I've just come back from the civil protection agency, which is tendering for its drinking-water depots and training centres. It needs a six-axis industrial robot arm with a gripper, riding on a floor track between two racks. Today people lift the returned bottles by hand, and backs suffer. With other buyers under the framework we should plan for 1,500 arms a year.

**Work**
- Bottles are empty: 0.7 kg, 226 mm across, 460 mm tall, with a 56 mm cap and a shoulder that slopes 18°. They stand close together or lie bottom outward; the flat bottom is 178 mm across.
- Other tools will follow. Rating: 20 kg, gripper included, at 1.65 m from the first axis to the wrist centre. The load may sit 100 mm beyond the tool flange and 80 mm off its axis.
- Full turn at the foot, and folding back over its own shoulder.
- At least 150°/s on the main axes and 300°/s in the wrist. Repeat within 0.1 mm.

**Site**
- Track carriage: twelve M12 threads, three rows 530 mm apart, each at 0, 60, 420 and 480 mm across. The foot and its mounting may cover 1,300 × 650 mm. Everything on the carriage, without load, stays under 420 kg.
- 400 V, 3.4 kW averaged over a cycle; air at 6 bar. The control cabinet stands apart.
- 5 to 45 °C. Floors are hosed: IP65 for the arm.
- Tool flange to ISO 9409-1-40-4-M6; safety to ISO 10218-1. A trapped trainee must be freed at the arm, axis by axis, without the motors.

**Tender**
Price and quality count equally, so this is a middle-priced machine. Points go to parts that wear being changed on site with hand tools, and to spares that are standard sizes.

We are a foundry and machine shop. We can't grind gear teeth, and we can't cut spiral bevels.

---

**What 20 kg at full stretch does to each joint**

The worst static case is the arm level and straight. The tool flange stands 85 mm beyond the wrist centre, so the load hangs 185 mm beyond it.

- Wrist bend: 196 N × 0.185 m = 36 Nm, or 40 Nm with the 80 mm offset. Wrist roll sees the same when the wrist is bent.
- Flange: 196 N × 0.08 m = 16 Nm.
- Elbow: 196 N × 0.99 m = 194 Nm, about 285 Nm with the estimated weight of forearm and wrist.
- Shoulder: 196 N × 1.69 m = 331 Nm, about 910 Nm with all links. The link weights are estimates until the first arm is weighed.

The bottle itself weighs 7 N and decides only the gripper.

**One lower arm, no rod, no balancer**

The shoulder lies 150 mm ahead of axis 1 and 445 mm up. The lower arm is 700 mm long. The forearm axis runs 115 mm above the elbow, and the wrist centre is 795 mm out. Reach is 150 + 700 + √(795² + 115²) = 1,653 mm.

A parallel rod could bring the elbow's drive down to the shoulder. Motor and reducer weigh 10.9 kg, so that saves 75 Nm. But a rod locks within 180° of travel, and an elbow that folds back over the shoulder and also reaches down travels 255°. The rod loses. A balancer would help a shoulder that is short of torque; this one is rated at 1,250 Nm against 910, so I leave it out.

The three wrist motors weigh 1.6 kg each. In the wrist they would load the elbow with 4.8 kg × 9.81 × 0.8 m = 38 Nm. I put them at the elbow, close to its axis, where that almost vanishes. The price is two concentric shafts through the forearm tube.

**Six drives from three motor sizes**

| Axis | Motor × ratio | Rated at the joint | Static need |
|---|---|---|---|
| 1 | 11 Nm × 126 | 1,100 Nm | acceleration only |
| 2 | 11 Nm × 137 | 1,250 Nm | 910 Nm |
| 3 | 3.6 Nm × 141 | 410 Nm | 285 Nm |
| 4 | 1.27 Nm × 63 | 65 Nm | 40 Nm |
| 5 | 1.27 Nm × 65 | 60 Nm | 52 Nm |
| 6 | 1.27 Nm × 49 | 25 Nm | 16 Nm |

Axis 6 is rated well below the 62 Nm that its motor could give, because one motor size serves the whole wrist. The mitres that turn the flange also put axis 6's torque on axis 5's drive: 36 + 16 = 52 Nm at worst, still under its 60.

The first three axes use bought cycloidal reducers rated at 1,470, 1,400 and 412 Nm. Their own main bearings carry the arm. With one axis moving, top speeds of 175, 360 and 500°/s need about 3,700 to 4,100 rpm at the motors.

The shoulder has a limit. Holding 910 Nm at 175°/s takes 2.8 kW at the joint and about 3.4 kW at the motor, which is rated at 3 kW. Full speed at full stretch is therefore a short burst, which suits a supply that allows 3.4 kW on average.

Every motor has a spring-closed brake. At the shoulder it holds 16 Nm × 137 = 2,190 Nm.

**Play in a wrist without ground teeth**

Hobbed teeth move a little in hardening, and we can't grind them. Each spur pair is lapped together and kept as a pair. The last stage of axis 4 is cut with 0.05 mm of backlash. The layshaft's front bearing sits in a cup bored 0.25 mm off centre. Turning the cup from outside closes the mesh until its tightest spot just runs free.

Axes 5 and 6 turn the corner through hypoid sets of 20:1 and 15:1, bought hardened and lapped. A mitre pair takes axis 6 to the flange. We mill its straight teeth ourselves, and shims set its mesh.

The forearm tube runs in two tapered roller bearings 90 mm apart. The load alone puts 196 N × 714/90 = 1.6 kN on the rear one. Their cups sit in aluminium, which opens by about 110 mm × 9.5 µm/m·K × 40 K = 0.04 mm when the arm is hot. So the seats are bored 0.1 mm under size and the cups are shrunk in.

**Iron below, aluminium above**

Base, frame and lower arm are sand-cast ductile iron. They are stiff, and the first two hardly cost the drives anything. The lower arm is a box with 8 mm walls. Its narrowest part is about 140 × 95 mm; even the 3,200 Nm peak gives only about 24 MPa in a square-cornered box. Rounded corners raise that, but stiffness and casting set the wall.

Elbow, neck, rear cover, forearm tube and wrist are sand-cast A356. At 1,500 a year, patterns and drilling jigs pay. A die pays only for the simple motor cover, of which each arm has two. Brackets and lids are laser-cut sheet. The spur gears and mitres are 16MnCr5, case-hardened; five of the larger wheels start as forgings.

**A full turn with a fixed stop**

A plain pin and block would stop the arm short of a full turn. Here the pin pushes a slider 26 mm either way before it meets a buffer, which lets axis 1 reach ±180°. A hard blow bends the pin, and it is then replaced.

**Holding a bottle inside its own outline**

Jaws would need gaps between standing bottles. Four 52 mm bellows cups on stems leaning 18° meet the shoulder squarely on a 132 mm circle, so at bottle height nothing passes the bottle's side. At 0.7 bar of vacuum they hold 4 × 2,120 mm² × 0.07 MPa = 590 N along the stems, about 560 N of it upward. A 152 mm pad on the gripper's side takes lying bottles by their 178 mm bottom.

**Cables through six turning joints**

One harness lies as a greased spiral in the base and rises through the hollow first reducer, with 1,600 mm free. It loops past shoulder and elbow with 825 and 800 mm free. Split glands let finished plugs through. The gripper's lead wears first, so it is separate and plugs in at the elbow.

**Building and servicing it**

The order is base, first reducer and frame, shoulder drive, then lower arm. Neck, tube and wrist are built on the bench and go on with the elbow. The harness follows, then covers, carriage plate, oil and calibration. Notches at each joint set its zero. Six buttons at the base free one brake each from the 24 V supply, which a battery in the cabinet is to back up.

**Against the brief**

- 20 kg at 1.65 m: reach met, 1,653 mm. The rated torques hold the load; the link weights and the strength of the bought hypoid sets are to be confirmed.
- Speeds: to be tested. At 150 and 300°/s, one axis at a time, the motors turn at up to about 3,500 rpm, above the 2,600 to 3,200 rpm at which their rated power and torque meet. Motor 6 also turns with axes 4 and 5, so all three together can ask it for about 5,150 rpm. Before release the motors' torque curves must show that they can carry the load at these speeds; if not, the controller must slow the combined moves, and an axis that falls short on its own needs another motor or ratio.
- Full turn and folding back: met by the bare arm, with ±180° at axis 1 and an elbow that folds back by 180°. The controller narrows axis 5 for the gripper, and axis 2 over the plate and connector box.
- Repeat within 0.1 mm: to be tested. Nothing measures on the joint's side, so it rests on the gears.
- Bottles, standing and lying: grip is ample by calculation, 560 N at the cups and 18,100 mm² × 0.07 MPa = 1,270 N at the pad against 7 N; to be tested wet.
- Footprint: met, 1,160 × 569 mm of the 1,300 × 650 allowed. One foot's toe overhangs the plate by 19 mm, but its bolts lie inside.
- Mass: 272 + 4 + 100 = 376 kg by estimate, against 420; to be weighed. A hoist or jack that rides on the carriage would have to fit in the 44 kg left.
- Track threads and tool flange: met. The plate has twelve 14 mm holes in three rows 530 mm apart, each at 0, 60, 420 and 480 mm; the flange has four M6 threads on a 40 mm circle round a 25 mm recess.
- 400 V and 6 bar: met, as motors and ejector are rated for them. Average power, 5 to 45 °C and IP65: to be tested.
- Freeing by hand: not met yet, and to be tested. There is one button per axis. Fed from the mains alone, the buttons would be dead in a power cut, so the cabinet gets a 24 V backup battery of 7 Ah for them. The largest brake draws 0.8 A, and 7 Ah / 0.8 A is almost 9 hours. The force to turn each geared joint by hand isn't known yet. There is no enabling key, so a pressed button can let an unsupported link fall, even with the mains off. Before any arm goes to a depot, the release circuit needs an enabling button, and each track a hoist or jack, tested at full load, that carries the link before its brake opens and can lift it off someone beneath. For the enabling button I still have to work out a place at the base and a circuit that leaves the brakes' normal supply alone. For the hoist or jack it is the room between the racks and the strength: under the elbow of a level arm it carries 910 Nm / 0.7 m = 1.3 kN, and the friction of the gears comes on top. The model doesn't have the backup battery, the enabling button or the hoist or jack yet. ISO 10218-1 is still to be assessed.
- Site service and standard spares: partly met. Bearings, seals and screws are mostly standard sizes, and the gripper lead changes with hand tools. Shrunk-in bearings need a workshop, lapped gears go in pairs, hypoid sets are special, and the arm harness is changed whole. Would the agency accept a spare forearm, complete from elbow to wrist with its motors, that is swapped on site with a hoist and hand tools while the worn one goes to a workshop?
- Price: not costed.

Two more weak spots remain. With two wrist axes at their ends the gripper lead may bend to an estimated 8 to 12 mm radius, where 18 is usual, so the controller must keep the wrist out of those corners; that limit isn't set yet, and how far out it lies is to be tried on the first arm. The lower arm's 8 mm back wall may hold some shrinkage, so the first castings are to be radiographed; if it shows, feeders or chills must change before release.

design.py (build123d, millimetres) builds the pieces and their assembly, and ends with product, the parts list, where each made piece names the folder of its shop programs. Its other words: bodies: what moves as one, the first standing still; joins: how the copies of a body hold; joints: a tree, each at 0 in the pose drawn; stops: copies that meet at the end of a range; couples: gears, screws, belts and cables; followers: pushed along until they touch; order: each copy with the way it comes from, and how far; show: about six seconds of the product at work; stands: false if it is held, hung or bolted down; mounted: what a wall, door or bench holds; pushed: stays until it is moved on; yearly: how many are made in a year; spec: the ratings, loads, sizes and flows of such a product; drives: what moves each axis; tools: tool points with their payload; harnesses: wires and cables with their ends, holds and runs, cut to length; tolerances: datums, sizes and fits that matter, by piece. Part 1 of 6:

FILE: design.py
"""Six-axis industrial arm, 20 kg at 1.65 m, with a vacuum gripper for water bottles, on its carriage plate."""
import math
from functools import cache
from typing import NamedTuple

from build123d import *


# ---------------------------------------------------------------- how sizes are written
WAYS = {"+X": (1, 0, 0), "-X": (-1, 0, 0), "+Y": (0, 1, 0), "-Y": (0, -1, 0), "+Z": (0, 0, 1), "-Z": (0, 0, -1)}
PITCH = {3: 0.5, 4: 0.7, 5: 0.8, 6: 1, 8: 1.25, 10: 1.5, 12: 1.75, 14: 1.5, 16: 2, 25: 1.5, 32: 1.5}
CENTRE = [(0, 0)]
ON_FLOOR = (Align.CENTER, Align.CENTER, Align.MIN)


def polar(radius, angle, centre=(0, 0)):
    return centre[0] + radius * math.cos(math.radians(angle)), centre[1] + radius * math.sin(math.radians(angle))


def bolt_circle(d, count, start=0, centre=(0, 0)):
    return [polar(d / 2, start + 360 * k / count, centre) for k in range(count)]


def grid(width, height, centre=(0, 0)):
    return [(centre[0] + u * width / 2, centre[1] + v * height / 2) for u, v in ((1, 1), (-1, 1), (-1, -1), (1, -1))]


def around(centre, spots):
    return [(centre[0] + u, centre[1] + v) for u, v in spots]


def point(face, at, spot=(0, 0)):
    """A point at a height along the face's axis; spot gives the other two coordinates, in the order x, y, z."""
    k = "XYZ".index(face[-1])
    return Vector(*spot[:k], at, *spot[k:])


def seat(face, at, spot=(0, 0)):
    """The place of a piece whose z axis points the way of the face."""
    return Plane(point(face, at, spot), x_dir=(0, 1, 0) if face[1] == "X" else (1, 0, 0), z_dir=WAYS[face]).location


def rounded(corners, radius=0):
    """An outline is a belt round circles (u, v, r), anticlockwise, r negative in a hollow. This gives it from corners (u, v) or (u, v, r)."""
    circles = []
    for before, here, after in zip(corners[-1:] + corners[:-1], corners, corners[1:] + corners[:1]):
        r, corner = here[2] if len(here) > 2 else radius, Vector(here[:2])
        a, b = (Vector(before[:2]) - corner).normalized(), (Vector(after[:2]) - corner).normalized()
        centre = corner + (a + b) * (r / abs(a.cross(b).Z) if r else 0)
        circles.append((centre.X, centre.Y, math.copysign(r, b.cross(a).Z)))
    return circles


def oblong(width, height, radius, centre=(0, 0)):
    return rounded(grid(width, height, centre), radius)


def inset(circles, by):
    return [(u, v, r - by) for u, v, r in circles]


def belt(circles):
    """For each circle of an outline: where the belt meets it, the middle of its arc, and where it leaves."""
    normals = [math.degrees(math.atan2(b[1] - a[1], b[0] - a[0]) - math.acos((a[2] - b[2]) / math.dist(a[:2], b[:2]))) for a, b in zip(circles, circles[1:] + circles[:1])]
    arcs = []
    for (u, v, r), start, end in zip(circles, normals[-1:] + normals[:-1], normals):
        sweep = (end - start) % 360 if r > 0 else -((start - end) % 360)
        arcs.append([polar(r, start + sweep * share, (u, v)) for share in (0, 0.5, 1)])
    return arcs


def steps(start, *lengths):
    """A turned contour (d, z) from its start and each step's diameter and end."""
    ends = [start, *(z for _, z in lengths)]
    return [(d, z) for (d, end), begin in zip(lengths, ends) for z in (begin, end)]


class Holes(NamedTuple):
    """Like holes in one face. kind: drill (through), blind, tap (blind), nut (tapped through), sunk (for a countersunk screw), ream, fit (a bored seat) or room (milled)."""
    face: str
    at: float
    spots: list
    d: float
    depth: float
    kind: str = "drill"
    fine: float = 0
    cone: float = 140

    @property
    def pitch(self):
        return self.fine or PITCH[self.d]

    @property
    def drill_d(self):
        return self.d - self.pitch if self.kind in ("tap", "nut") else self.d + {"ream": -0.2, "sunk": 0.5}.get(self.kind, 0)

    @property
    def drill_depth(self):
        return self.depth + (3 * self.pitch if self.kind == "tap" else self.kind == "ream")

    def places(self, lift=0):
        return [seat(self.face, self.at, spot) * Pos(0, 0, lift) for spot in self.spots]


class Pocket(NamedTuple):
    face: str
    at: float
    circles: list
    depth: float


class Groove(NamedTuple):
    """The groove in a spigot along z for an O-ring, which the bore squeezes by a fifth."""
    bore: float
    cord: float
    at: float

    @property
    def floor(self):
        return round(self.bore - 1.6 * self.cord, 1)

    @property
    def width(self):
        return 1.4 * self.cord

    @property
    def ring(self):
        return math.floor(self.floor), self.cord


class Neck(NamedTuple):
    """The relief behind a spline, into which the hob runs out."""
    bore: float
    floor: float
    width: float
    at: float


class Round(NamedTuple):
    """A turned piece: its outer and inner contours (d, z), z rising, and the chamfer on their square corners."""
    outer: list
    inner: list = []
    edge: float = 0.5

    def contour(self, inside=False):
        line, sign = (self.inner, -1) if inside else (self.outer, 1)
        if not line:
            return []
        padded, out = [(line[0][0] - sign * 9, line[0][1]), *line, (line[-1][0] - sign * 9, line[-1][1])], []
        for (d0, z0), (d, z), (d1, z1) in zip(padded, padded[1:], padded[2:]):
            if z0 == z and d1 == d and sign * (d - d0) > 3 * self.edge:
                out += [(d - 2 * sign * self.edge, z), (d, z + self.edge)]
            elif z1 == z and d0 == d and sign * (d - d1) > 3 * self.edge:
                out += [(d, z - self.edge), (d - 2 * sign * self.edge, z)]
            else:
                out.append((d, z))
        return out


class Teeth(NamedTuple):
    module: float
    count: int
    start: float
    end: float
    shift: float = 0
    thinned: float = 0
    pressure: float = 20

    @property
    def tip(self):
        return self.module * (self.count + 2 + 2 * self.shift)

    @property
    def backlash(self):
        return self.thinned or 0.05 * self.module

    def centres(self, mate):
        return self.module * (self.count + mate.count) / 2


class Motor(NamedTuple):
    """A servo motor: flange on z = 0, body above, shaft below. ends: where stator, brake and resolver end."""
    square: float
    flange: float
    pilot: float
    circle: float
    screw: float
    ends: tuple
    shaft: float
    reach: float

    def spots(self, centre=(0, 0)):
        return bolt_circle(self.circle, 4, 45, centre)

    @property
    def section(self):
        half, notch = self.square / 2, round(self.spots()[0][0] - self.screw - 1)
        quarter = [(half, notch - 3, self.square / 25), (notch, notch, self.screw), (notch - 3, half, self.square / 25)]
        return rounded([(*polar(math.hypot(u, v), math.degrees(math.atan2(v, u)) + turn), r) for turn in range(0, 360, 90) for u, v, r in quarter])


class Reducer(NamedTuple):
    """A cycloidal reducer: the seat of its flange on z = 0, its spigot below, the face of its carrier at z = high."""
    spigot: float
    deep: float
    flange: float
    thick: float
    carrier: float
    high: float
    bore: float
    case_screws: tuple  # thread, circle, count
    carrier_screws: tuple
    ratio: float

    def case_spots(self, centre=(0, 0)):
        return bolt_circle(*self.case_screws[1:], 0, centre)

    def carrier_spots(self, centre=(0, 0)):
        return bolt_circle(*self.carrier_screws[1:], 0, centre)


class Key(NamedTuple):
    """A DIN 6885 key on the +x side of a shaft along z."""
    shaft: float
    width: float
    length: float
    at: float = 0

    @property
    def floor(self):
        return self.shaft / 2 - 0.6 * self.width

    @property
    def roof(self):
        return self.floor + self.width + 0.2

    @property
    def slot(self):
        return Pocket("+X", self.shaft / 2 + 1, [(0, self.at + way * (self.length - self.width) / 2, self.width / 2) for way in (1, -1)], 0.6 * self.width + 1)

    @property
    def place(self):
        return Pos(self.floor, 0, self.at)


class Gear(NamedTuple):
    teeth: Teeth
    blank: Round
    key: Key = None


def wheel(teeth, bore, before=None, after=None, key=None):
    """A gear with a bore, and a hub (d, z of its end) before or after its teeth."""
    lengths = [*([(before[0], teeth.start)] if before else []), (teeth.tip, teeth.end), *([after] if after else [])]
    start = before[1] if before else teeth.start
    return Gear(teeth, Round(steps(start, *lengths), steps(start, (bore, lengths[-1][1])), 0.3), key)


def pinion(teeth, start, before, after=()):
    """A gear that is cut on its shaft."""
    return Gear(teeth, Round(steps(start, *before, (teeth.tip, teeth.end), *after), edge=0.3))


def mark(face, at, start, end, depth=1.5):
    """A calibration notch. An axis is at zero when a 2 mm blade lies in the notches of both its links."""
    return Pocket(face, at, [(*start, 1), (*end, 1)], depth)


# ---------------------------------------------------------------- axes (each link: x forward, y to the robot's left, z up)
SHOULDER = (150, 445)
LOWER_ARM, ELBOW_RISE, FOREARM, FLANGE_REACH = 700, 115, 795, 85
POSE = {1: -124, 2: 21, 3: -7, 4: 180, 5: 76, 6: 34}
RANGE = {1: (-180, 180), 2: (-95, 155), 3: (-180, 75), 4: (-400, 400), 5: (-120, 120), 6: (-400, 400)}
DRAFT = 1.5
SLIP, PRESS = 0.04, 0.011  # taken off a spigot that slides in, added to a shaft that is pressed in
SHRINK = 0.01  # left in the ground bore of a gear that is warmed and shrunk on
NECK_GRIP, AXLE_GRIP = 0.1, 0.06  # taken off the aluminium seats of tapered bearings; their cups are shrunk in, and stay tight when the arm is warm
BOND = 0.03  # taken off a shank that is keyed and set in retaining compound
CLOSE_MESH = 0.025  # taken off each tooth of an output stage; cup or shims then close the lapped pair up until its tightest spot just runs free
SHIM, GASKET, GASKET_GAP = 1, 1, 0.8

# ---------------------------------------------------------------- carriage plate and base
PLATE_THICK = 20  # the floor track that carries the plate, and its energy chain, are left out
PLATE, PLATE_EDGE = oblong(1160, 550, 6, (-210, -20)), 1
BASE_GAP, BASE_DECK, BASE_CROWN = 8, 118, 127
BASE_SKIRT = rounded([(0, BASE_GAP), (216, BASE_GAP), (203, 98, 30), (191, BASE_DECK, 6), (124, BASE_DECK, 4), (120, BASE_CROWN, 3), (0, BASE_CROWN)])
RATING_PAD, RATING_PAD_FROM, RATING_PAD_SPAN = rounded([(210, BASE_GAP), (218, BASE_GAP), (207, 83), (200, 85)]), -95, 36
FOOT_HIGH, FOOT_WIDE, FOOT_RIB = 42, 116, 14
FEET = {0: 280, 114: 250, -114: 250}  # direction: radius of its bolts
FOOT_TOE = 30
DECK_LUG_AT, DECK_LUGS, DECK_LUG_TOP = 162, (34, 57, 80), 132
DECK_LUG = oblong(44, 38, 6, (DECK_LUG_AT, 0))
BOX_BACK, BOX_FRONT, BOX_HALF, BOX_TOP, BOX_BRIDGE = -342, -205, 148, 182, 110

# ---------------------------------------------------------------- frame
BARREL_R, BARREL_FOOT, BARREL_TOP = 150, 168, 290
BARREL = rounded([(0, BARREL_FOOT), (BARREL_R, BARREL_FOOT), (BARREL_R, BARREL_TOP, 16), (0, BARREL_TOP)])
DRUM_R, DRUM_BACK, DRUM_RIM, DISH_R, DISH_FLOOR = 133, -55, 80, 121, 24
CHEEK = [(*SHOULDER, DRUM_R), (60, 310, -20), (92, 244, 10), (126, 240, 10), (194, 290, 34)]
CHEEK_POCKET, CHEEK_POCKET_END = oblong(100, 18, 8, (156, 314)), 58
WEB_Y = (-52, -36)
WEB = rounded([(150, 570), (-24, 570, 12), (-24, 470, 14), (-80, 452, 22), (-86, 280), (14, 280), (14, 362, 20), (150, 380)])
LIFTING_SLOT = oblong(30, 48, 12, (8, 528))
MARK_PAD = oblong(66, 40, 5, (142, 575))
RIM_BEAD, BARREL_BOSS = (SHOULDER[0] + DISH_R + 1, SHOULDER[1], 9), (136, 222, 8)
SUMP_BOSS, SUMP_BOSS_END = [(-147, 233, 9), (-143, 242, 9)], 56
MOTOR_1_AT, MOTOR_1_FACE, MOTOR_1_SUMP = (-160, 0), 296, 240
STOP_LUG_END = -96
STOP_LUGS = [rounded([(96, 230), (145, 230), (125, 280), (96, 280)], 5), rounded([(-36, 281), (11, 281), (11, 337), (-36, 330)], 5)]

# ---------------------------------------------------------------- lower arm
ARM_FACE, ARM_PARTING, ARM_BACK, HUB_BACK, ARM_WALL = -100, -125, -195, -205, 8
ARM = [(0, 0, 116), (489, 215, -400), (270, 570, -200), (0, LOWER_ARM, 91), (-270, 570, -200), (-489, 215, -400)]
ARM_EDGE, ARM_CROWN = 14, 36
ARM_HUBS = [(0, 0, 106), (0, LOWER_ARM, 80)]
ARM_WINDOW = rounded([(22, 416, 12), (28, 455, 120), (22, 494, 12), (-22, 494, 12), (-28, 455, 120), (-22, 416, 12)])

# ---------------------------------------------------------------- elbow
TUBE_AT = (0, ELBOW_RISE)
ELBOW_BACK, ELBOW_SPLIT, ELBOW_FRONT, NECK_END, ELBOW_HALF = 60, 135, 182, 290, 80
GEAR_CASE = rounded([(ELBOW_HALF, 238, 18), (-ELBOW_HALF, 238, 18), (-ELBOW_HALF, 14, 40), (-54, -32, 25), (54, -32, 25), (ELBOW_HALF, 14, 40)])
CASE_NOSE = rounded([(76, 228, 18), (-76, 228, 18), (-76, 18, 38), (-50, -24, 24), (50, -24, 24), (76, 18, 38)])
NECK_R, NECK_KEEL = 74, oblong(76, 50, 10, (0, 57))
ELBOW_HUB_R, MOTOR_3_FACE = 92, -26
ELBOW_HUB = [(0, 0, ELBOW_HUB_R), (ELBOW_BACK, -ELBOW_HUB_R - 2, 0), (ELBOW_BACK, ELBOW_HUB_R + 2, 0)]
CHIN, CHIN_END = rounded([(24, 10, 8), (-ELBOW_HALF + 1, 10, 8), (-ELBOW_HALF + 1, -94, 8), (24, -94, 14)]), 122
BROW = {ELBOW_BACK: rounded([(147, -76), (147, 52), (82, 104), (-22, 104), (-22, -84)], 12), 100: rounded([(76, -20), (76, 50), (62, 84), (-18, 84), (-18, -40)], 12)}
COVER_EAR = rounded([(142, 52.5, 1), (83, 101, 6), (77.5, 101), (77.5, 55)])
COVER_WALL, COVER_TAPER, COVER_EDGE = 5, 5, 16  # the bead of foam that seals its rim is left out
COVER_TOP = rounded([(110, 239, 20), (-124, 236, 22), (-153, 118, 40), (-139, 54, 20), (110, 42, 20)])
COVER_CREST, COVER_CREST_HALF = rounded([(-46, 234), (-74, 242, 20), (-112, 242, 6), (-114, 231)]), 46
COVER_BULGE = rounded([(110, 60, 20), (36, 60, 16), (12, 76, 30), (-32, 82, 120), (-127, 64, 20), (-88, -72, 30), (12, -84, 80), (110, -84, 20)])
BULGE_Y, BULGE_CREASE, BULGE_FACET = (-30, 162), 14, 18
COVER_LEDGE, COVER_LEDGE_Y = oblong(44, 16, 3, (48, 53)), 71.5  # inside, the ledge between top and bulge ends blunt

# ---------------------------------------------------------------- forearm and wrist
TUBE_END, TUBE_RIM = 615, 614.5
TUBE_SKIN = rounded([(NECK_END + 1, 0), (TUBE_RIM, 0), (TUBE_RIM, 64), (611, 64, 10), (574, 41, 40), (336, 48, 45), (306, 70, 12), (NECK_END + 1, 70)])
WRIST_BACK = TUBE_END - FOREARM
WRIST_ROWS = [(WRIST_BACK, 64, 64, 2), (-120, 63, 64, 2.3), (-60, 62, 65, 2.9), (0, 61, 66, 3.3)]  # x, half width, half height, fullness
WRIST_BOSS_R, WRIST_BOSS_Y, WRIST_COVER_R, WRIST_COVER_Y = 42, 76, 61, -62
WRIST_RIB, WRIST_BULGE = [(-150, 0, 2), (-30, 0, 7)], (-58, -14, 9)
NOSE_RIB, NOSE_RIB_HALF = rounded([(30, 10), (69, 10), (69, 46, 22), (30, 68)], 3), 4

# ---------------------------------------------------------------- bought units
LARGE_MOTOR = Motor(130, 15, 110, 145, 8, (165, 215, 279), 22, 42)
MEDIUM_MOTOR = Motor(90, 11, 80, 100, 6, (105, 145, 165), 19, 40)
SMALL_MOTOR = Motor(60, 7, 50, 70, 5, (78, 108, 125), 16, 6)
MOTOR_PILOT, PINION_SHANK, PINION_SUNK = 4, 10, 18
GLAND_Z, SOCKET_PITCH, SOCKET_RISE = 256, 26, 7
MINI_FIT, MICRO_FIT = (18.6, 10.2, 10), (13.6, 7.6, 7)  # the mouths of the 2x4 sockets
REDUCER_1 = Reducer(248, 68, 296, 16, 210, 46, 90, (10, 272, 18), (12, 170, 12), 45)
REDUCER_2 = Reducer(202, 39, 238, 20, 180, 49, 30, (10, 220, 16), (12, 146, 18), 121)
REDUCER_3 = Reducer(133, 22, 159, 14, 118, 38, 30, (6, 146, 16), (8, 94, 16), 141)
CARRIER_RING = 50
HYPOID_TEETH = {5: (3, 60), 6: (3, 45)}  # pinion and wheel
HYPOID_RATIO = {axis: crown // starts for axis, (starts, crown) in HYPOID_TEETH.items()}
BEARINGS = {"6001": (12, 28, 8), "6004": (20, 42, 12), "30202": (15, 35, 11.75), "32904": (20, 37, 12), "32905": (25, 42, 12), "32914": (70, 100, 20), "32916": (80, 110, 20)}
THRUST_CAGE, THRUST_RACE, END_CAP = (50, 70, 3), (50, 70, 1), (65, 7)  # AXK 5070, AS 5070, and a sealing cap
SEALS = {"Sleeve seal": (65, 80, 8), "Tube seal": (90, 115, 10), "Outer shaft seal": (25, 38, 7), "Inner shaft seal": (10, 14, 3), "Tilt seal": (90, 100, 4), "Outer tilt seal": (90, 102, 4), "Flange seal": (30, 42, 4)}
CAP_HEADS = {3: (5.5, 2.5), 4: (7, 3), 5: (8.5, 4), 6: (10, 5), 8: (13, 6), 10: (16, 8), 12: (18, 10), 16: (24, 14)}  # ISO 4762: head, key
CLAMP, MAIN_CLAMP, CLAMP_EDGE, CLIP_RISE, CLIP_ARM = (44, 16, 30), (52, 16, 35), 6, 7, 12
GEAR_WASHER = (28, 3.5)  # GN 184, for M5
BUFFER_D, BUFFER_HIGH, BUFFER_STROKE = 25, 15, 8
EARTH_WASHER, EARTH_BOSS = (5.3, 10, 0.6), (8, 3)
EARTH_BAR, EARTH_BAR_FOOT, EARTH_BAR_WAYS, EARTH_BAR_PITCH = (94, 10, 9), 4, 10, 6.5
TRUNK_D, BRANCH_D, MAIN_D, TOOL_LINE_D = 22, 15, 27, 9


def clamp_spots(centre, across=0, size=CLAMP):
    return bolt_circle(size[0] - 2 * CLAMP_EDGE, 2, across, centre)


# ---------------------------------------------------------------- base: seats, covers and stop
BASE_FLOOR, BASE_CEILING, BOX_ROOM, BOX_ROOF, BASE_MOUTH = 20, 98, BOX_HALF - 10, BOX_TOP - 10, 125
BASE_ROOM = rounded([(0, 0), (BASE_MOUTH, 0), (BASE_MOUTH, BASE_FLOOR, 3), (202, BASE_FLOOR, 18), (192, 92, 20), (184, 105, 6), (112, 105, 4), (106, BASE_CEILING, 4), (0, BASE_CEILING)])
BOX_MIDDLE = (0, 95)
BACK_WINDOW, BACK_WALL = oblong(252, 130, 8, BOX_MIDDLE), 14
CARRIER_1_FACE = BARREL_FOOT - REDUCER_1.high
FOOT_SPOTS = [polar(17.5, angle + side, polar(radius, angle)) for angle, radius in FEET.items() for side in (90, -90)]
FOOT_SEATS = [Pocket("+Z", FOOT_HIGH + 1, [(*spot, 16.5) for spot in FOOT_SPOTS[k:k + 2]], 3) for k in (0, 2, 4)]
FOOT_HOLES = Holes("+Z", FOOT_HIGH - 2, FOOT_SPOTS, 17.5, FOOT_HIGH - 2)
FOOT_DOWELS = Holes("-Z", 0, [polar(radius - 24, angle) for angle, radius in FEET.items() if angle], 12, FOOT_HIGH, "ream")
BASE_PILOT = Holes("+Z", BASE_CROWN, CENTRE, REDUCER_1.carrier, BASE_CROWN - CARRIER_1_FACE, "fit")
SLEEVE_SEAT = Holes("+Z", CARRIER_1_FACE, CENTRE, 110, 10, "fit")  # cut with the reducer's pilot, it centres the cable sleeve
BASE_THROAT = Holes("+Z", CARRIER_1_FACE - 10, CENTRE, 80, 15, "room")
SLEEVE_TAPS = Holes("+Z", BASE_THROAT.at, bolt_circle(100, 3), 4, BASE_THROAT.at - BASE_CEILING, "nut")
CARRIER_1_SEATS = Holes("-Z", BASE_CEILING - 1, REDUCER_1.carrier_spots(), 20, 3, "room")
CARRIER_1_HOLES = Holes("+Z", CARRIER_1_FACE, REDUCER_1.carrier_spots(), 13.5, CARRIER_1_FACE - BASE_CEILING)
BOTTOM_SEAT = Holes("-Z", BASE_GAP - 1, CENTRE, 292, 3, "room")
BOTTOM_TAPS = Holes("-Z", BASE_GAP + 2, bolt_circle(272, 8, 22.5), 5, BASE_FLOOR - BASE_GAP - 2, "nut")
BACK_TAPS = Holes("-X", BOX_BACK, grid(120, 148, BOX_MIDDLE) + grid(270, 110, BOX_MIDDLE), 5, 8, "tap")
TOP_AT, TOP_OPENING, TOP_SCREWS = (-277, -74), (86, 86, 7), grid(72, 99)
TOP_SEAT = Pocket("+Z", BOX_TOP + 1.5, oblong(114, 114, 11, TOP_AT), 3.5)
TOP_WINDOW = Pocket("+Z", BOX_TOP - 2, oblong(*TOP_OPENING, TOP_AT), 9)
TOP_TAPS = Holes("+Z", TOP_WINDOW.at, around(TOP_AT, TOP_SCREWS), 5, 8, "nut")
# Past each end of axis 1 the stop pin drives the slider into a buffer on a cast abutment; a hard blow bends the pin, which is then replaced.
STOP_AT, STOP_D, SLIDER_TRAVEL, SLIDER_FLOOR = 172, 32, 26, BASE_DECK + 4
SLIDER, SLIDER_LUG, SLIDER_FOOT, SLIDER_PIN = (28, 108, 26), (28, 16, 45), (17, 108, 12), 10
SLIDER_FOOT_X, ABUTMENT_Y, ABUTMENT_TOP = -(SLIDER[0] + SLIDER_FOOT[0]) / 2, SLIDER[1] / 2 + SLIDER_TRAVEL + BUFFER_HIGH, 151
ABUTMENTS = [oblong(40, 36, 9, (-STOP_AT, side * (ABUTMENT_Y + 11))) for side in (1, -1)]
SLIDER_SEAT = Pocket("+Z", SLIDER_FLOOR + 3, oblong(58, 2 * ABUTMENT_Y, 10.5, (-STOP_AT - 3, 0)), 3)
ABUTMENT_FACES = [Pocket("+Z", ABUTMENT_TOP + 1, oblong(58, 22, 10.5, (-STOP_AT - 3, side * (ABUTMENT_Y - 11))), ABUTMENT_TOP + 1 - SLIDER_FLOOR) for side in (1, -1)]
BUFFER_TAPS = [Holes(face, side * ABUTMENT_Y, [(-STOP_AT, SLIDER_FLOOR + 14)], 8, 27, "nut") for face, side in (("+Y", -1), ("-Y", 1))]
SLIDER_TAPS = Holes("+Z", SLIDER_FLOOR, bolt_circle(22, 2, 90, (SLIDER_FOOT_X - STOP_AT, 0)), 8, 18, "nut")
SLIDER_SINKS = SLIDER_TAPS._replace(d=SLIDER_PIN, depth=3.6, kind="room")
SLIDER_SLOT = Pocket("-Z", 0, [(SLIDER_FOOT_X, y + math.copysign(SLIDER_TRAVEL + BUFFER_STROKE, y), SLIDER_PIN / 2 + 0.2) for _, y in SLIDER_TAPS.spots], SLIDER_FOOT[2] + 0.5)
PLATE_HOLES = Holes("+Z", PLATE_THICK, [(x, y) for x in (-740, -210, 320) for y in (-260, -200, 160, 220)], 14, PLATE_THICK)
SLEEVE_HOLES = Holes("-Z", 0, SLEEVE_TAPS.spots, 4.5, 5)
SLEEVE_FOOT, SLEEVE_TOP, SLEEVE_D, SLEEVE_BORE = 3, 180, SEALS["Sleeve seal"][0], 57
SLEEVE_SPIGOT, RING_LEAD = REDUCER_1.bore - 0.4, 2
SLEEVE_FLANGE = Round([*steps(0, (SLEEVE_SEAT.d - SLIP, 5), (SLEEVE_SPIGOT, 18.5)), (SLEEVE_SPIGOT - RING_LEAD, 21)], steps(0, (SLEEVE_BORE + 1, SLEEVE_FOOT), (SLEEVE_D + 2 * BOND, 21)))
CABLE_SLEEVE = Round([(SLEEVE_D, SLEEVE_FOOT), (SLEEVE_D, SLEEVE_TOP - 3), (SLEEVE_D - 2, SLEEVE_TOP)], steps(SLEEVE_FOOT, (SLEEVE_BORE, SLEEVE_TOP)))
BUSH_BORE = 51
SLEEVE_BUSH = Round(steps(-12, (SLEEVE_BORE + 0.09, 0), (63, 3)), [(54, -12), (BUSH_BORE, -8), (BUSH_BORE, 0), (53, 2), (57, 3)])
SLEEVE_GROOVE = Groove(REDUCER_1.bore + 0.1, 3, 15)
# A cap on the frame shuts the sleeve: its greased O-ring turns in the upper bush, and a slit rubber insert seals round each cable.
SLEEVE_CAP_TAPS, CABLE_SEAL, CABLE_SEAL_SQUEEZE = Holes("+Z", BARREL_TOP + 7, [polar(48, angle) for angle in (125, 165)], 5, 10, "tap"), (42, 12), 1.2
SLEEVE_CAP_HOLES = Holes("+Z", SLEEVE_CAP_TAPS.at + 5, SLEEVE_CAP_TAPS.spots, 5.5, 5)
SLEEVE_CAP_GROOVE, CABLE_SEAL_AT = Groove(BUSH_BORE - 0.3, 2, BARREL_TOP - 2), SLEEVE_CAP_HOLES.at - CABLE_SEAL[1]
SLEEVE_CAP = Round(steps(284, (SLEEVE_CAP_GROOVE.bore, SLEEVE_CAP_TAPS.at), (112, SLEEVE_CAP_HOLES.at)), [(CABLE_SEAL[0], 284), *steps(287, (38, CABLE_SEAL_AT), (CABLE_SEAL[0], SLEEVE_CAP_HOLES.at))])
SLEEVE_CAP_FLANGE = [(0, 0, 33), *((*spot, 7) for spot in SLEEVE_CAP_TAPS.spots)]
DRAIN_AT = (0, 0)  # the base's lowest face, under the sleeve
SHEET, LID, STANDOFF, STANDOFF_D, BOARD, BOARD_CORNER = 4, 2, 10, 4.2, 1.6, 5
BASE_CLAMP_AT = (-244, -60)
BASE_CLAMP_TAPS = Holes("-Z", BASE_GAP, clamp_spots(BASE_CLAMP_AT, 90, MAIN_CLAMP), 4, BASE_FLOOR - BASE_GAP, "nut")
CONNECTOR_PLATE = oblong(288, 164, 10, BOX_MIDDLE)
POWER_AT, SIGNAL_AT, AIR_AT, MEASURING_AT, BATTERY_AT = (-105, 88), (-42, 134), (-42, 54), (26, 95), (100, 95)
PLUG_GUARD, PLUG_GUARD_FOOT, HOOD_HIGH = rounded([(144, 0), (144, 112, 6), (-144, 112, 6), (-144, 0)]), 22, 104
BASE_EARTH_SEAT = Holes("+Z", BASE_FLOOR + 4, [(-258, -103)], 18, 2.5, "room")
BASE_EARTH_TAP = Holes("+Z", BASE_FLOOR + 1.5, BASE_EARTH_SEAT.spots, 5, BASE_FLOOR + 1.5 - BASE_GAP, "nut")
SCREEN_EARTH, EARTH_BAR_AT, EARTH_BAR_SCREWS = (-42, 84), (-69, 95), 82
POWER_CUTOUT, POWER_SCREWS, SIGNAL_SCREWS, BATTERY_SCREWS = (36, 112), grid(32, 126), grid(20, 20), bolt_circle(84, 2, 90)
POWER_LOCK_TAPS = Holes("+Z", 14, bolt_circle(88, 2, 90), 4, 9)
MEASURING_BOARD, RELEASE_BOARD = (90, 124), (80, 80)
MEASURING_POSTS, RELEASE_POSTS = grid(80, 114), grid(70, 70)
# Each brake key stands in a well of its own, 3 below the guard's face, so a thumb that lies across two wells presses neither.
BUTTONS, GUARD_SCREWS = bolt_circle(40, 6, 30), bolt_circle(53, 2)
GUARD_WELLS = Holes("+Z", 18, BUTTONS, 16, 18)
BUTTON_GUARD = Round([*steps(0, (62, GUARD_WELLS.at - 1.5)), (59, GUARD_WELLS.at)], edge=0.3)
GUARD_TAPS = Holes("-Z", 0, GUARD_SCREWS, 3, 9, "tap")
BOOT_D, BOOT_HIGH, BOOT_KEY_D, BOOT_KEY_TOP = 15, 4.4, 9, 16

# ---------------------------------------------------------------- axes 1 and 2
CENTRE_GEAR_Z, BARREL_CEILING = 254, 275
BARREL_ROOM = rounded([(0, 150), (120, 150), (120, 190, 3), (127, 197, 3), (126, BARREL_CEILING, 3), (0, BARREL_CEILING)])
PINION_ROOM_R, PINION_ROOM_Z = 51, 247
MOTOR_KEY = Key(LARGE_MOTOR.shaft, 6, 18)
CENTRE_TEETH = Teeth(2, 118, 0, 18)
CENTRE_GEAR = Gear(CENTRE_TEETH, Round(steps(0, (CENTRE_TEETH.tip, 18)), steps(0, (80, 10), (212, 18))))
CENTRE_GEAR_HOLES = Holes("+Z", 10, bolt_circle(100, 6), 6.6, 10)
PINION_1 = wheel(Teeth(2, 42, 0, 20), LARGE_MOTOR.shaft, after=(36, 34), key=MOTOR_KEY)
PINION_2 = wheel(Teeth(1.25, 30, 0, 20), LARGE_MOTOR.shaft, after=(33, 34), key=MOTOR_KEY)
INPUT_WHEEL = wheel(Teeth(1.25, 34, 0, 19), LARGE_MOTOR.shaft, key=MOTOR_KEY)
MOTOR_2_AT, MOTOR_2_FACE = polar(PINION_2.teeth.centres(INPUT_WHEEL.teeth), 193, SHOULDER), 32
DRUM_ROOM_R, DRUM_ROOM_Y, INPUT_2_SHOULDER = 98, 12, DRUM_BACK - MOTOR_2_FACE + LARGE_MOTOR.reach
CASE_1_BORE = Holes("-Z", BARREL_FOOT, CENTRE, REDUCER_1.spigot, 28, "fit")
CASE_1_TAPS = Holes("-Z", BARREL_FOOT, REDUCER_1.case_spots(), 10, 22, "tap")
SLEEVE_SEAL_BORE = Holes("-Z", BARREL_CEILING, CENTRE, 80, 9, "fit")
FRAME_THROAT = Holes("-Z", BARREL_CEILING + 9, CENTRE, 70, 7, "room")
STOP_BORE = Holes("-Z", 238, [(STOP_AT, 0)], STOP_D, 38, "fit")
STOP_TAP = Holes("-Z", STOP_BORE.at + STOP_BORE.depth, STOP_BORE.spots, 12, 18, "tap")
STOP_LONG, STOP_GRIP = 121, 85
STOP_PIN = Round(steps(0, (STOP_D - SLIP, STOP_LONG)), steps(0, (13, STOP_GRIP), (20, STOP_LONG)), 1)
MOTOR_1_SEAT = Pocket("+Z", MOTOR_1_FACE + 6, oblong(152, 164, 11, (MOTOR_1_AT[0] - 5, 0)), 6)
MOTOR_1_BORE = Holes("+Z", MOTOR_1_FACE, [MOTOR_1_AT], LARGE_MOTOR.pilot, 6, "fit")
MOTOR_1_TAPS = Holes("+Z", MOTOR_1_FACE, LARGE_MOTOR.spots(MOTOR_1_AT), 8, 12, "tap")
CASE_2_BORE = Holes("-Y", DRUM_BACK, [SHOULDER], REDUCER_2.spigot, REDUCER_2.deep + 2, "fit")
CASE_2_TAPS = Holes("-Y", DRUM_BACK, REDUCER_2.case_spots(SHOULDER), 10, 18, "tap")
MOTOR_2_SEAT = Pocket("+Y", DRUM_RIM, oblong(136, 136, 26, MOTOR_2_AT), DRUM_RIM - MOTOR_2_FACE)
MOTOR_2_BORE = Holes("+Y", MOTOR_2_FACE, [MOTOR_2_AT], LARGE_MOTOR.pilot, 6, "fit")
MOTOR_2_THROAT = Holes("+Y", MOTOR_2_FACE - 6, [MOTOR_2_AT], 60, 15, "room")
MOTOR_2_TAPS = Holes("+Y", MOTOR_2_FACE, LARGE_MOTOR.spots(MOTOR_2_AT), 8, 12, "tap")
# Axis 2: filler, level and drain. Axis 1: magnet, coupling to fill and drain, and the level, at which the centre gear lies in the oil.
DISH_PLUG_TAPS = Holes("+Y", 32, [(145, 529), (226, 467), (150, 353)], 14, 35 - DRUM_ROOM_Y, "nut")
BARREL_PLUG_TAPS = [Holes("+Y", 139, [(-38, 244)], 14, 24, "nut"), Holes("+Y", 124, [(-70, 218)], 14, 26, "nut"), Holes("+Y", 68, [(-166, 274)], 14, 22, "nut")]
PLUG_SEATS = [Holes("+Y", taps.at + 16, taps.spots, 24, 16, "room") for taps in (DISH_PLUG_TAPS, *BARREL_PLUG_TAPS)]
ZERO_MARK = Holes("+Y", BARREL_R + 1, [(-12, 178)], 22, 6, "room")
WEB_TAPS = Holes("-Y", WEB_Y[0], [(54, 554), (-24, 452)], 10, WEB_Y[1] - WEB_Y[0] + 3, "nut")
SUMP_BOSS_TAP = Holes("+Y", SUMP_BOSS_END, [SUMP_BOSS[0][:2]], 8, 12, "tap")
FRAME_CLAMP_AT = (58, -88)
FRAME_CLAMP_TAPS = Holes("+Z", BARREL_TOP, clamp_spots(FRAME_CLAMP_AT), 4, 8, "tap")
GUIDE_Y, GUIDE_CLAMP_AT = 84, (70, 56)
GUIDE = rounded([(80, 8, 4), (80, 104, 26), (8, 104, 18), (2, 76, 8), (-34, 72, 12), (-50, 44, 6), (-74, 38, 6), (-74, 8, 4)])
GUIDE_CAPS, GUIDE_SCREWS = [(-20, 40), (38, 70)], [(-64, 20), (70, 20)]
GUIDE_TAPS = Holes("+Y", GUIDE_Y, [(-x, BARREL_TOP + z) for x, z in GUIDE_SCREWS], 6, 12, "tap")
GUIDE_RIBS = [oblong(40, 58, 6, (73, 311)), oblong(22, 38, 6, (-70, 301))]
GUIDE_SEATS = [Pocket("+Y", GUIDE_Y + 3, oblong(wide, high, 10.5, (x, BARREL_TOP + 1 + high / 2)), 3) for x, wide, high in ((73, 54, 56), (-70, 36, 36))]

# ---------------------------------------------------------------- lower arm: seats and dampers
CARRIER_FACE = DRUM_BACK - REDUCER_2.high
HUB_FLOORS, HUB_MOUTHS, HUB_BOSS_R = (-126, -120), (88, 62), 7  # the hubs' rims are cored out between the bosses of their screws
HUB_CENTRES = [hub[:2] for hub in ARM_HUBS]
ARM_PILOTS = [Holes("+Y", ARM_FACE, [at], unit.carrier, ARM_FACE - CARRIER_FACE, "fit") for at, unit in zip(HUB_CENTRES, (REDUCER_2, REDUCER_3))]
ARM_HOLES = [Holes("+Y", CARRIER_FACE, unit.carrier_spots(at), d, CARRIER_FACE - floor) for at, unit, d, floor in zip(HUB_CENTRES, (REDUCER_2, REDUCER_3), (13.5, 9), HUB_FLOORS)]
ARM_SEATS = [Holes("-Y", floor - 1, holes.spots, d, 3, "room") for holes, d, floor in zip(ARM_HOLES, (20, 15), HUB_FLOORS)]
ARM_FIXTURE_HOLES = Holes("+Y", ARM_FACE, [spot for at in HUB_CENTRES for spot in bolt_circle(74, 4, 11.25, at)], 7, ARM_FACE - HUB_FLOORS[0])
ARM_FIXTURE_SINKS = ARM_FIXTURE_HOLES._replace(d=14, depth=8.5, kind="blind", cone=118)  # the fixture's screws lie sunk here while both reducer seats are cut in one set-up
HUB_TAPS = [Holes("-Y", HUB_BACK, bolt_circle(hub[2] + mouth, 6, 0, hub[:2]), 5, 9, "tap") for hub, mouth in zip(ARM_HUBS, HUB_MOUTHS)]
ARM_CLAMPS_AT = [(0, 436), (0, 474)]
ARM_CLAMP_TAPS = Holes("-Y", ARM_BACK, [spot for at in ARM_CLAMPS_AT for spot in clamp_spots(at)], 4, ARM_WALL, "nut")
LINE_SEAT = Holes("-X", -78, [(-140, 470)], 22, 4.5, "room")
LINE_OUTLET = Holes("-X", -73.5, LINE_SEAT.spots, 14, 9, "nut")
ARM_EARTH_PAD = 1.5
ARM_EARTH_SEAT = Holes("+Y", ARM_BACK + ARM_WALL + 3, [(17, 455)], 18, 2.5, "room")
ARM_EARTH_TAP = Holes("+Y", ARM_BACK + ARM_WALL + 0.5, ARM_EARTH_SEAT.spots, 5, ARM_WALL + 0.5, "nut")
HUB_BUSH, HUB_BUSH_LIP = (44, 50, 60), 6  # bore, hole, rim; the trunk fills a quarter of the bore, and leaves over a bell mouth


class Stop(NamedTuple):
    """A pair of cast blocks on the arm's face. Each carries a rubber damper on its outer side, at x = +-seat."""
    seat: float
    z: float
    long: float
    pitch: float
    inner: list  # the upper and the lower corner toward the arm's middle

    def block(self, side):
        corners = [(self.seat + 3, self.z - self.long / 2), (self.seat + 3, self.z + self.long / 2), *self.inner]
        return rounded([(side * x, z) for x, z in corners][::side], 3)

    def pocket(self, side):
        return Pocket("+Y", ARM_FACE + STOP_HIGH + 1, oblong(22, self.long + 22, 10.5, (side * (self.seat + 11), self.z)), STOP_HIGH + 0.5)

    def taps(self, side):
        return Holes("+X" if side > 0 else "-X", side * self.seat, bolt_circle(self.pitch, 2, 90, (DAMPER_Y, self.z)), 5, 8.5, "tap")


STOP_HIGH, DAMPER_WIDE, DAMPER_THICK, DAMPER_Y = 18, 17, 16, ARM_FACE + 9.5
STOPS = [Stop(70, 170, 62, 34, [(26, 190), (20, 148)]), Stop(52, 592, 38, 19, [(26, 609), (32, 577)])]
DAMPER_SEATS = [stop.pocket(side) for stop in STOPS for side in (1, -1)]
DAMPER_TAPS = [stop.taps(side) for stop in STOPS for side in (1, -1)]
BUMPER_AT, BUMPER = (-140, 282), (26, 54)
BUMPER_SEAT = Pocket("+X", 90, oblong(28, 56, 7, BUMPER_AT), 7.5)
BUMPER_TAPS = Holes("+X", 82.5, bolt_circle(30, 2, 90, BUMPER_AT), 5, 8, "nut")

# ---------------------------------------------------------------- axes 3 and 4, and the drives of 5 and 6
CASE_FLOOR, NECK_FLOOR = 82, 164
CASE_ROOM = [(0, 40, 55), (0, ELBOW_RISE, 71), (32, 200, 27), (-32, 200, 27), (0, ELBOW_RISE, 71)]
CASE_3_FACE = CARRIER_FACE + REDUCER_3.high
ELBOW_LUG = rounded([(99, 48), (133, 41), (120, 84), (81, 123), (76, 80)], 4)
LAY_PINION = pinion(Teeth(1.25, 14, 141, 159, 0.3, CLOSE_MESH), 74, [(12 + PRESS, 99), (15, 141)], [(15, NECK_FLOOR), (12, 172)])
LAY_KEY = Key(12, 4, 14, 90.5)
LAY_WHEEL = wheel(Teeth(0.8, 125, 85, 93, -0.3), 12 - SHRINK, (17, CASE_FLOOR), (22, 99), LAY_KEY)
TUBE_TEETH, TUBE_BACK, TUBE_FRONT = Teeth(1.25, 106, 142, 158, -0.3, CLOSE_MESH), 156, TUBE_END + 6.5
TUBE_WHEEL = Gear(TUBE_TEETH, Round(steps(142, (TUBE_TEETH.tip, 158), (79, 165)), steps(142, (34, TUBE_BACK), (70 + SLIP, 165))))
TUBE_WHEEL_HOLES = Holes("-Z", TUBE_TEETH.start, bolt_circle(56, 8), 6.6, TUBE_BACK - TUBE_TEETH.start)
TUBE_TAPS = Holes("-X", TUBE_BACK, TUBE_WHEEL_HOLES.spots, 6, 18, "tap")
PINION_START, PINION_KEY = ELBOW_BACK - PINION_SUNK, Key(PINION_SHANK, 3, 10, 56)
PINION_4 = pinion(Teeth(0.8, 15, 83, 95, 0.3), PINION_START, [(PINION_SHANK - BOND, 83)])
PINION_5 = pinion(Teeth(1, 22, 113, 125), PINION_START, [(PINION_SHANK - BOND, 67), (16, 113)])
PINION_6 = pinion(Teeth(1, 22, 95, 107), PINION_START, [(PINION_SHANK - BOND, 67), (16, 95)])
OUTER_SEAT, INNER_SEAT = 19.8, 8.5
OUTER_KEYS, INNER_KEYS = [Key(OUTER_SEAT, 3, 10, at) for at in (140, 630)], [Key(INNER_SEAT, 3, 10, at) for at in (105, 644.5)]
OUTER_ENDS, INNER_ENDS, NEEDLES, END_PLAY = (115, 637), (97, 651), (10, 14, 10), 0.1
OUTER_SHAFT_BORE, NEEDLE_SEATS = 13.4, [Holes(face, at, CENTRE, NEEDLES[1], 14, "room") for face, at in zip(("-Z", "+Z"), OUTER_ENDS)]
OUTER_JOURNAL = [(OUTER_SEAT + PRESS, 0.5), (20 + PRESS, 1.5), (20 + PRESS, 12), (23, 12), (25, 15)]  # from each end of the tube inward: lead-in, bearing, shoulder, the seal's lead-in
OUTER_SHAFT = Round([(OUTER_SEAT + PRESS, OUTER_ENDS[0]), *((d, TUBE_BACK + x) for d, x in OUTER_JOURNAL), *((d, TUBE_FRONT - x) for d, x in OUTER_JOURNAL[::-1]), (OUTER_SEAT + PRESS, OUTER_ENDS[1])],
                    [(OUTER_SHAFT_BORE, x) for x in OUTER_ENDS], 0.3)
INNER_SHOULDERS = (OUTER_ENDS[0] - SHIM - END_PLAY, OUTER_ENDS[1] + SHIM + END_PLAY)
INNER_SHAFT = Round(steps(INNER_ENDS[0], (INNER_SEAT + PRESS, INNER_SHOULDERS[0]), (NEEDLES[0], INNER_SHOULDERS[1]), (INNER_SEAT + PRESS, INNER_ENDS[1])), edge=0.3)
WHEEL_5 = wheel(Teeth(1, 108, 115, 123), OUTER_SEAT - SHRINK, after=(27, TUBE_BACK), key=OUTER_KEYS[0])
WHEEL_6 = wheel(Teeth(1, 108, 97, 105), INNER_SEAT - SHRINK, after=(20, INNER_SHOULDERS[0]), key=INNER_KEYS[0])
SHAFT_GEAR_5 = wheel(Teeth(1, 48, 627, 637), OUTER_SEAT - SHRINK, (27, TUBE_FRONT), key=OUTER_KEYS[1])
SHAFT_GEAR_6 = wheel(Teeth(1, 48, 641, 651), INNER_SEAT - SHRINK, (20, INNER_SHOULDERS[1]), key=INNER_KEYS[1])
LAY_AT = polar(LAY_PINION.teeth.centres(TUBE_TEETH), -90, TUBE_AT)
WRIST_MOTORS_AT = [polar(PINION_4.teeth.centres(LAY_WHEEL.teeth), 54, LAY_AT), *(polar(PINION_5.teeth.centres(WHEEL_5.teeth), angle, TUBE_AT) for angle in (119, 61))]
WRIST_MOTOR_BORES = Holes("-X", ELBOW_BACK, WRIST_MOTORS_AT, SMALL_MOTOR.pilot, 5, "fit")
WRIST_MOTOR_THROATS = Holes("-X", ELBOW_BACK + 5, WRIST_MOTORS_AT, 28, CASE_FLOOR - ELBOW_BACK - 4, "room")
WRIST_MOTOR_TAPS = Holes("-X", ELBOW_BACK, [spot for at in WRIST_MOTORS_AT for spot in SMALL_MOTOR.spots(at)], 5, 11, "tap")
CASE_3_RECESS = Holes("-Y", -ELBOW_HALF - 1, CENTRE, REDUCER_3.flange + 3, CASE_3_FACE + ELBOW_HALF + 1, "room")
CASE_3_BORE = Holes("-Y", CASE_3_FACE, CENTRE, REDUCER_3.spigot, REDUCER_3.deep + 1, "fit")
CASE_3_TAPS = Holes("-Y", CASE_3_FACE, REDUCER_3.case_spots(), 6, 13, "tap")
MOTOR_3_BORE = Holes("-Y", CASE_3_FACE + CASE_3_BORE.depth, CENTRE, MEDIUM_MOTOR.pilot, 21, "fit")
MOTOR_3_TAPS = Holes("+Y", MOTOR_3_FACE, MEDIUM_MOTOR.spots(), 6, 10.5, "tap")
OIL_3_TAPS = Holes("+Y", MOTOR_3_FACE, [polar(58, 180 + side * 26) for side in (1, -1)], 10, MOTOR_3_FACE - MOTOR_3_BORE.at, "nut", 1)
FILL_4_TAP, DRAIN_4_TAP = Holes("+Z", 237.5, [(110, 0)], 10, 12, "nut", 1), Holes("-Z", -30, [(148, 0)], 10, 16, "nut", 1)
PLUG_SUNK = 2
ELBOW_CLAMP_AT = (-68, 0)
ELBOW_CLAMP_TAPS = Holes("+Y", MOTOR_3_FACE, clamp_spots(ELBOW_CLAMP_AT), 4, 8, "tap")
ELBOW_EARTH_TAP = Holes("-X", ELBOW_BACK, [(-22, 116)], 5, 10, "tap")
# Under the neck the trunk parts into three leads, each with a gland of its own: the wrist's motors, the wrist's resolvers, and axis 3 with the earth wire.
# With its split gland out, each hole passes the last plug of its lead beside the two cables that lie in it already.
CHIN_FACE, CHIN_WALL, LEADS_D = CHIN_END - 1, 12, (14.5, 10.5, 12)
CHIN_TAPS = [Holes("+X", CHIN_FACE, [spot], d, CHIN_WALL, "nut", 1.5) for d, spot in ((25, (-38, -50)), (20, (-18, -75)), (25, (2, -50)))]
CHIN_SEATS = [Holes("+X", CHIN_END + 1, taps.spots, taps.d + 10, 2, "room") for taps in CHIN_TAPS]
LEAD_CLAMP, LEAD_CLAMP_WAYS = (44, 16, 34), [(0, 10), (6.5, 25), (-6.5, 25)]
CHIN_ROOM, CHIN_MOUTH = oblong(72, 54, 8, (-18, -61)), oblong(34, 44, 10, (-2, -60))
# The layshaft's front bearing lies off centre in a cup, whose stem comes out into a niche under the neck.
# With the case shut, one spanner turns the stem by its flats until the tightest spot of axis 4 just runs free, and another tightens its nut.
CUP_THROW, CUP_D, CUP_FLOOR, CUP_END = 0.25, 38, NECK_FLOOR + 9, NECK_FLOOR + 13
CUP_STEM, CUP_SEAT, CUP_TIP, CUP_WASHER = 8, ELBOW_FRONT + 2, ELBOW_FRONT + 18, (8.4, 16, 1.6)

LAY_BORES = [Holes("+X", CASE_FLOOR, [LAY_AT], 28, 8.2, "fit"), Holes("-X", NECK_FLOOR, around(LAY_AT, [(CUP_THROW, 0)]), CUP_D, CUP_END - NECK_FLOOR, "fit")]
LAY_RELIEF, CUP_HOLE = LAY_BORES[0]._replace(d=22, depth=10, kind="room"), Holes("-X", CUP_END, LAY_BORES[1].spots, CUP_STEM + 1, CUP_SEAT - CUP_END)
CUP_NICHE = Pocket("-Z", 30, oblong(32, 52, 10.5, (CUP_SEAT + 16, 0)), 25)
ECCENTRIC_CUP, CUP_GROOVE = Round(steps(NECK_FLOOR, (CUP_D - SLIP, CUP_END), (CUP_STEM, CUP_TIP))), Groove(CUP_D, 1.5, CUP_END - 3)
CUP_BORE, CUP_RELIEF = Holes("-Z", NECK_FLOOR, [(-CUP_THROW, 0)], *LAY_BORES[0][3:]), Holes("-Z", NECK_FLOOR, CENTRE, LAY_RELIEF.d, CUP_FLOOR - NECK_FLOOR, "room")
CUP_FLATS = [Pocket("+Z", CUP_TIP, oblong(6, 14, 2.3, (side * 6, 0)), 6) for side in (1, -1)]
CASE_SCREWS, CASE_SCREW_SEAT = [(side * y, z) for side in (1, -1) for y, z in ((69, 217), (70, 40), (44, -13))], 147
CASE_TAPS = Holes("+X", ELBOW_SPLIT, CASE_SCREWS, 8, 20, "tap")
CASE_HOLES = Holes("-X", ELBOW_SPLIT, CASE_SCREWS, 9, CASE_SCREW_SEAT - ELBOW_SPLIT + 2)
CASE_NICHES = [[(*spot, 10), (*polar(30, angle, spot), 18)] for spot, angle in zip(CASE_SCREWS, (20, 0, -55, 160, 180, 235))]
CASE_SEATS = Holes("+X", CASE_SCREW_SEAT + 2, CASE_SCREWS, 15, 2, "room")
CASE_DOWELS = [Holes(face, ELBOW_SPLIT, [(71, 66), (-48, 229)], 6, 9, "ream") for face in ("+X", "-X")]
LOAD_SEATS = Holes("+Y", ELBOW_HALF + 1, [(76, 205), (76, 124)], 22, 3, "room")
LOAD_TAPS = Holes("+Y", ELBOW_HALF - 2, LOAD_SEATS.spots, 8, 12, "tap")
COVER_NICHES = [(72, 211), (-72, 211), (104, -69)]
COVER_SCREWS, COVER_SCREW_SEAT = [*COVER_NICHES, (91, 85)], 48
COVER_TAPS = Holes("-X", ELBOW_BACK, COVER_SCREWS, 5, 10, "tap")
BROW_BOSSES, BROW_BOSS_END = [(*spot, 7) for spot in COVER_SCREWS[2:]], ELBOW_BACK + 16  # the two threads in the brow's thin edge end in cast bosses
COVER_HOLES = Holes("+X", ELBOW_BACK, COVER_SCREWS, 5.5, ELBOW_BACK - COVER_SCREW_SEAT + 1)
NECK_BORES = [Holes("-X", NECK_FLOOR, [TUBE_AT], 100 - NECK_GRIP, 22, "fit"), Holes("+X", NECK_END, [TUBE_AT], 115, 11, "fit"), Holes("+X", NECK_END - 11, [TUBE_AT], 110 - NECK_GRIP, 23, "fit")]
NECK_CORE_R, TUBE_BEARINGS_X = 46, (166, 256)
CAGE_RELIEFS = [Holes("-X", NECK_FLOOR + NECK_BORES[0].depth, [TUBE_AT], 95, 4, "room"), Holes("+X", TUBE_BEARINGS_X[1], [TUBE_AT], 104, 4, "room")]  # the shoulders touch the cups only
KEEL_SEAT = Pocket("-Z", 30, oblong(90, 100, 11, (258, 0)), 6)
KEEL_TAPS = Holes("-Z", 36, [(x, y) for x in (244, 272) for y in (14, -14)], 5, 9, "tap")
HANGER_X, HANGER_FOOT, HANGER_HALF, HANGER_CLAMP_AT = 222, 32, 24, (48, 38)
# The hanger's left edge is folded back as a gusset, with an eye in it; u runs down from the keel, v back from the plate.
GUSSET_SPAN, GUSSET_EYE, GUSSET_EYE_D = (22, 84), (42, 18.5), 11
GUSSET = [(GUSSET_SPAN[1], 14, 3), (60, 33, 14), (GUSSET_SPAN[0] + 5, 33, 12), (GUSSET_SPAN[0], 14, 6)]
HANGER_RIGHT = [(HANGER_HALF, 14, 4), (74, 22, 8), (74, GUSSET_SPAN[1], 8)]
HANGER_LEFT = [(-HANGER_HALF, GUSSET_SPAN[0], 2)]
GUSSET_BEND = -HANGER_HALF - 3
HANGER = rounded([(HANGER_HALF, 0), *HANGER_RIGHT, *((GUSSET_BEND, u) for u in GUSSET_SPAN[::-1]), *HANGER_LEFT, (-HANGER_HALF, 0)])
# The arm's tool wires and air end on a bracket on the elbow's right side, where the gripper's lead is plugged in.
OUTLET_AT, OUTLET_FOOT, OUTLET = (ELBOW_SPLIT - 1, 184), 32, rounded([(28, 0), (28, 36, 8), (-28, 36, 8), (-28, 0)])
OUTLET_TAPS = Holes("-Y", -ELBOW_HALF + 2, around(OUTLET_AT, [(-22, 12), (-22, -12)]), 5, 8, "tap")
OUTLET_SEAT = Pocket("-Y", -ELBOW_HALF - 1, oblong(46, 64, 7, (OUTLET_AT[0] - 13, OUTLET_AT[1])), 3)
TOOL_SOCKET_TAP, TOOL_AIR_TAP = Holes("-Z", 0, [(-13, 22)], 16, SHEET, "nut", 1.5), Holes("-Z", 0, [(13, 22)], 14, SHEET, "nut")
# A second bracket on the keel stands up beside the neck. It clips the gripper's lead at its top, and lets it slide through a bush in its foot
FAIRLEAD_AT, FAIRLEAD_HIGH = (258, -102), 150
FAIRLEAD = rounded([(27, 0), (27, 124, 5), (0, 124, 5), (0, 68, 5), (-27, 68, 20), (-27, 0)])
FAIRLEAD_BUSH, FAIRLEAD_BUSH_AT = (28, 38, 44), (0, 40)  # bore, hole, rim
FAIRLEAD_TAP = Holes("-Y", 0, [(16, FAIRLEAD_HIGH - 10)], 5, SHEET, "nut")
COVER_CLIPS = [Pos(ELBOW_BACK, -ELBOW_HALF, 0) * Rot(0, 0, -COVER_TAPER) * seat("-Y", 0, spot) for spot in ((-176, 150), (-48, 186))]

TUBE_JOURNALS = Round(steps(TUBE_BACK, (70 + PRESS, 188), (76, 254), (80 + PRESS, NECK_END + 1)))
SEAL_RING = Round([(88, 276), (90, 279), (90, NECK_END + 1)], steps(276, (80 - 4 * SHRINK, NECK_END + 1)))
TUBE_CORE_R = 16
TUBE_ROOM = rounded([(TUBE_BACK - 40, 0), (TUBE_FRONT + 40, 0), (TUBE_FRONT + 40, TUBE_CORE_R), (596, TUBE_CORE_R, 4), (590, 33, 6), (574, 33, 30), (336, 40, 30), (296, 32, 20), (196, 29, 6), (186, TUBE_CORE_R, 4), (TUBE_BACK - 40, TUBE_CORE_R)])
TUBE_BORES = [Holes("-X", TUBE_BACK, CENTRE, 42, 12 + END_PLAY, "fit"), Holes("+X", TUBE_FRONT, CENTRE, 42, 14, "fit")]  # the rear bearing locates the outer shaft, the front one floats
TUBE_SEAL_BORES = [bore._replace(d=SEALS["Outer shaft seal"][1], depth=23) for bore in TUBE_BORES]
WRIST_SCREWS, WRIST_SCREW_SEAT = [polar(53, angle + turn) for turn in (0, 180) for angle in (74, 108, 142)], 609
TUBE_HOLES = Holes("+X", TUBE_FRONT, WRIST_SCREWS, 9, TUBE_FRONT - WRIST_SCREW_SEAT + 1)
TUBE_NICHES = [Pocket("+Z" if z > 0 else "-Z", math.copysign(66, z), oblong(44, 22 + 14 * (abs(y) > 30), 4.3, (WRIST_SCREW_SEAT - 22, y + math.copysign(7, y) * (abs(y) > 30))), 73.5 - abs(z)) for y, z in WRIST_SCREWS]

# ---------------------------------------------------------------- inside the wrist
WRIST_PILOT = Holes("-X", WRIST_BACK, CENTRE, 123, TUBE_FRONT - TUBE_END, "fit")
TUBE_GROOVE = Groove(WRIST_PILOT.d, 1.5, TUBE_FRONT - 3)
TUBE_SPIGOT = Round(steps(TUBE_END - 2, (WRIST_PILOT.d - SLIP, TUBE_FRONT)))
WRIST_HUB, PINION_SHIM, PINION_RACE = 24, 2, BEARINGS["30202"]
PINION_ANGLES, CARTRIDGE_BACK, CARTRIDGE_LONG, CARTRIDGE_D, CARTRIDGE_EARS = {5: 202, 6: 22}, -142, 80, 38, 25
WRIST_KEY = Key(14, 5, 14, CARTRIDGE_BACK - 11)
WRIST_WHEEL = wheel(Teeth(1, 32, 0, 10), WRIST_KEY.shaft, after=(24, WRIST_HUB), key=WRIST_KEY)
HYPOIDS_AT = {axis: polar(WRIST_WHEEL.teeth.centres(SHAFT_GEAR_5.teeth), angle) for axis, angle in PINION_ANGLES.items()}
CARTRIDGE = Round(steps(0, (63, 6), (CARTRIDGE_D - SLIP, CARTRIDGE_LONG)), steps(0, PINION_RACE[1:], (30, CARTRIDGE_LONG - PINION_RACE[2]), (PINION_RACE[1], CARTRIDGE_LONG)), 0.3)
CARTRIDGE_FLANGE = [circle for side in (1, -1) for circle in ((0, 0, CARTRIDGE_D / 2 + 0.2), (0, side * CARTRIDGE_EARS, 6))]
CARTRIDGE_HOLES = Holes("-Z", 0, bolt_circle(2 * CARTRIDGE_EARS, 2, 90), 5.5, 6)
CARTRIDGE_FLOOR, CARTRIDGE_FRONT = CARTRIDGE_BACK + 6, CARTRIDGE_BACK + CARTRIDGE_LONG
HYPOID_END_TAP = Holes("-Z", CARTRIDGE_BACK - PINION_SHIM - WRIST_HUB, CENTRE, 5, 14)
CARTRIDGE_TAPS = Holes("-X", CARTRIDGE_FLOOR, [spot for axis, at in HYPOIDS_AT.items() for spot in bolt_circle(2 * CARTRIDGE_EARS, 2, PINION_ANGLES[axis] + 90, at)], 5, 12, "tap")
GEAR_POCKET = Pocket("-X", WRIST_BACK + WRIST_PILOT.depth, [(*polar(side * CARTRIDGE_EARS, PINION_ANGLES[axis] + 90, at), 8.5 if side else CARTRIDGE_D / 2 + 0.7) for axis, at in HYPOIDS_AT.items() for side in (-1, 0, 1)], CARTRIDGE_FLOOR - WRIST_BACK - WRIST_PILOT.depth)
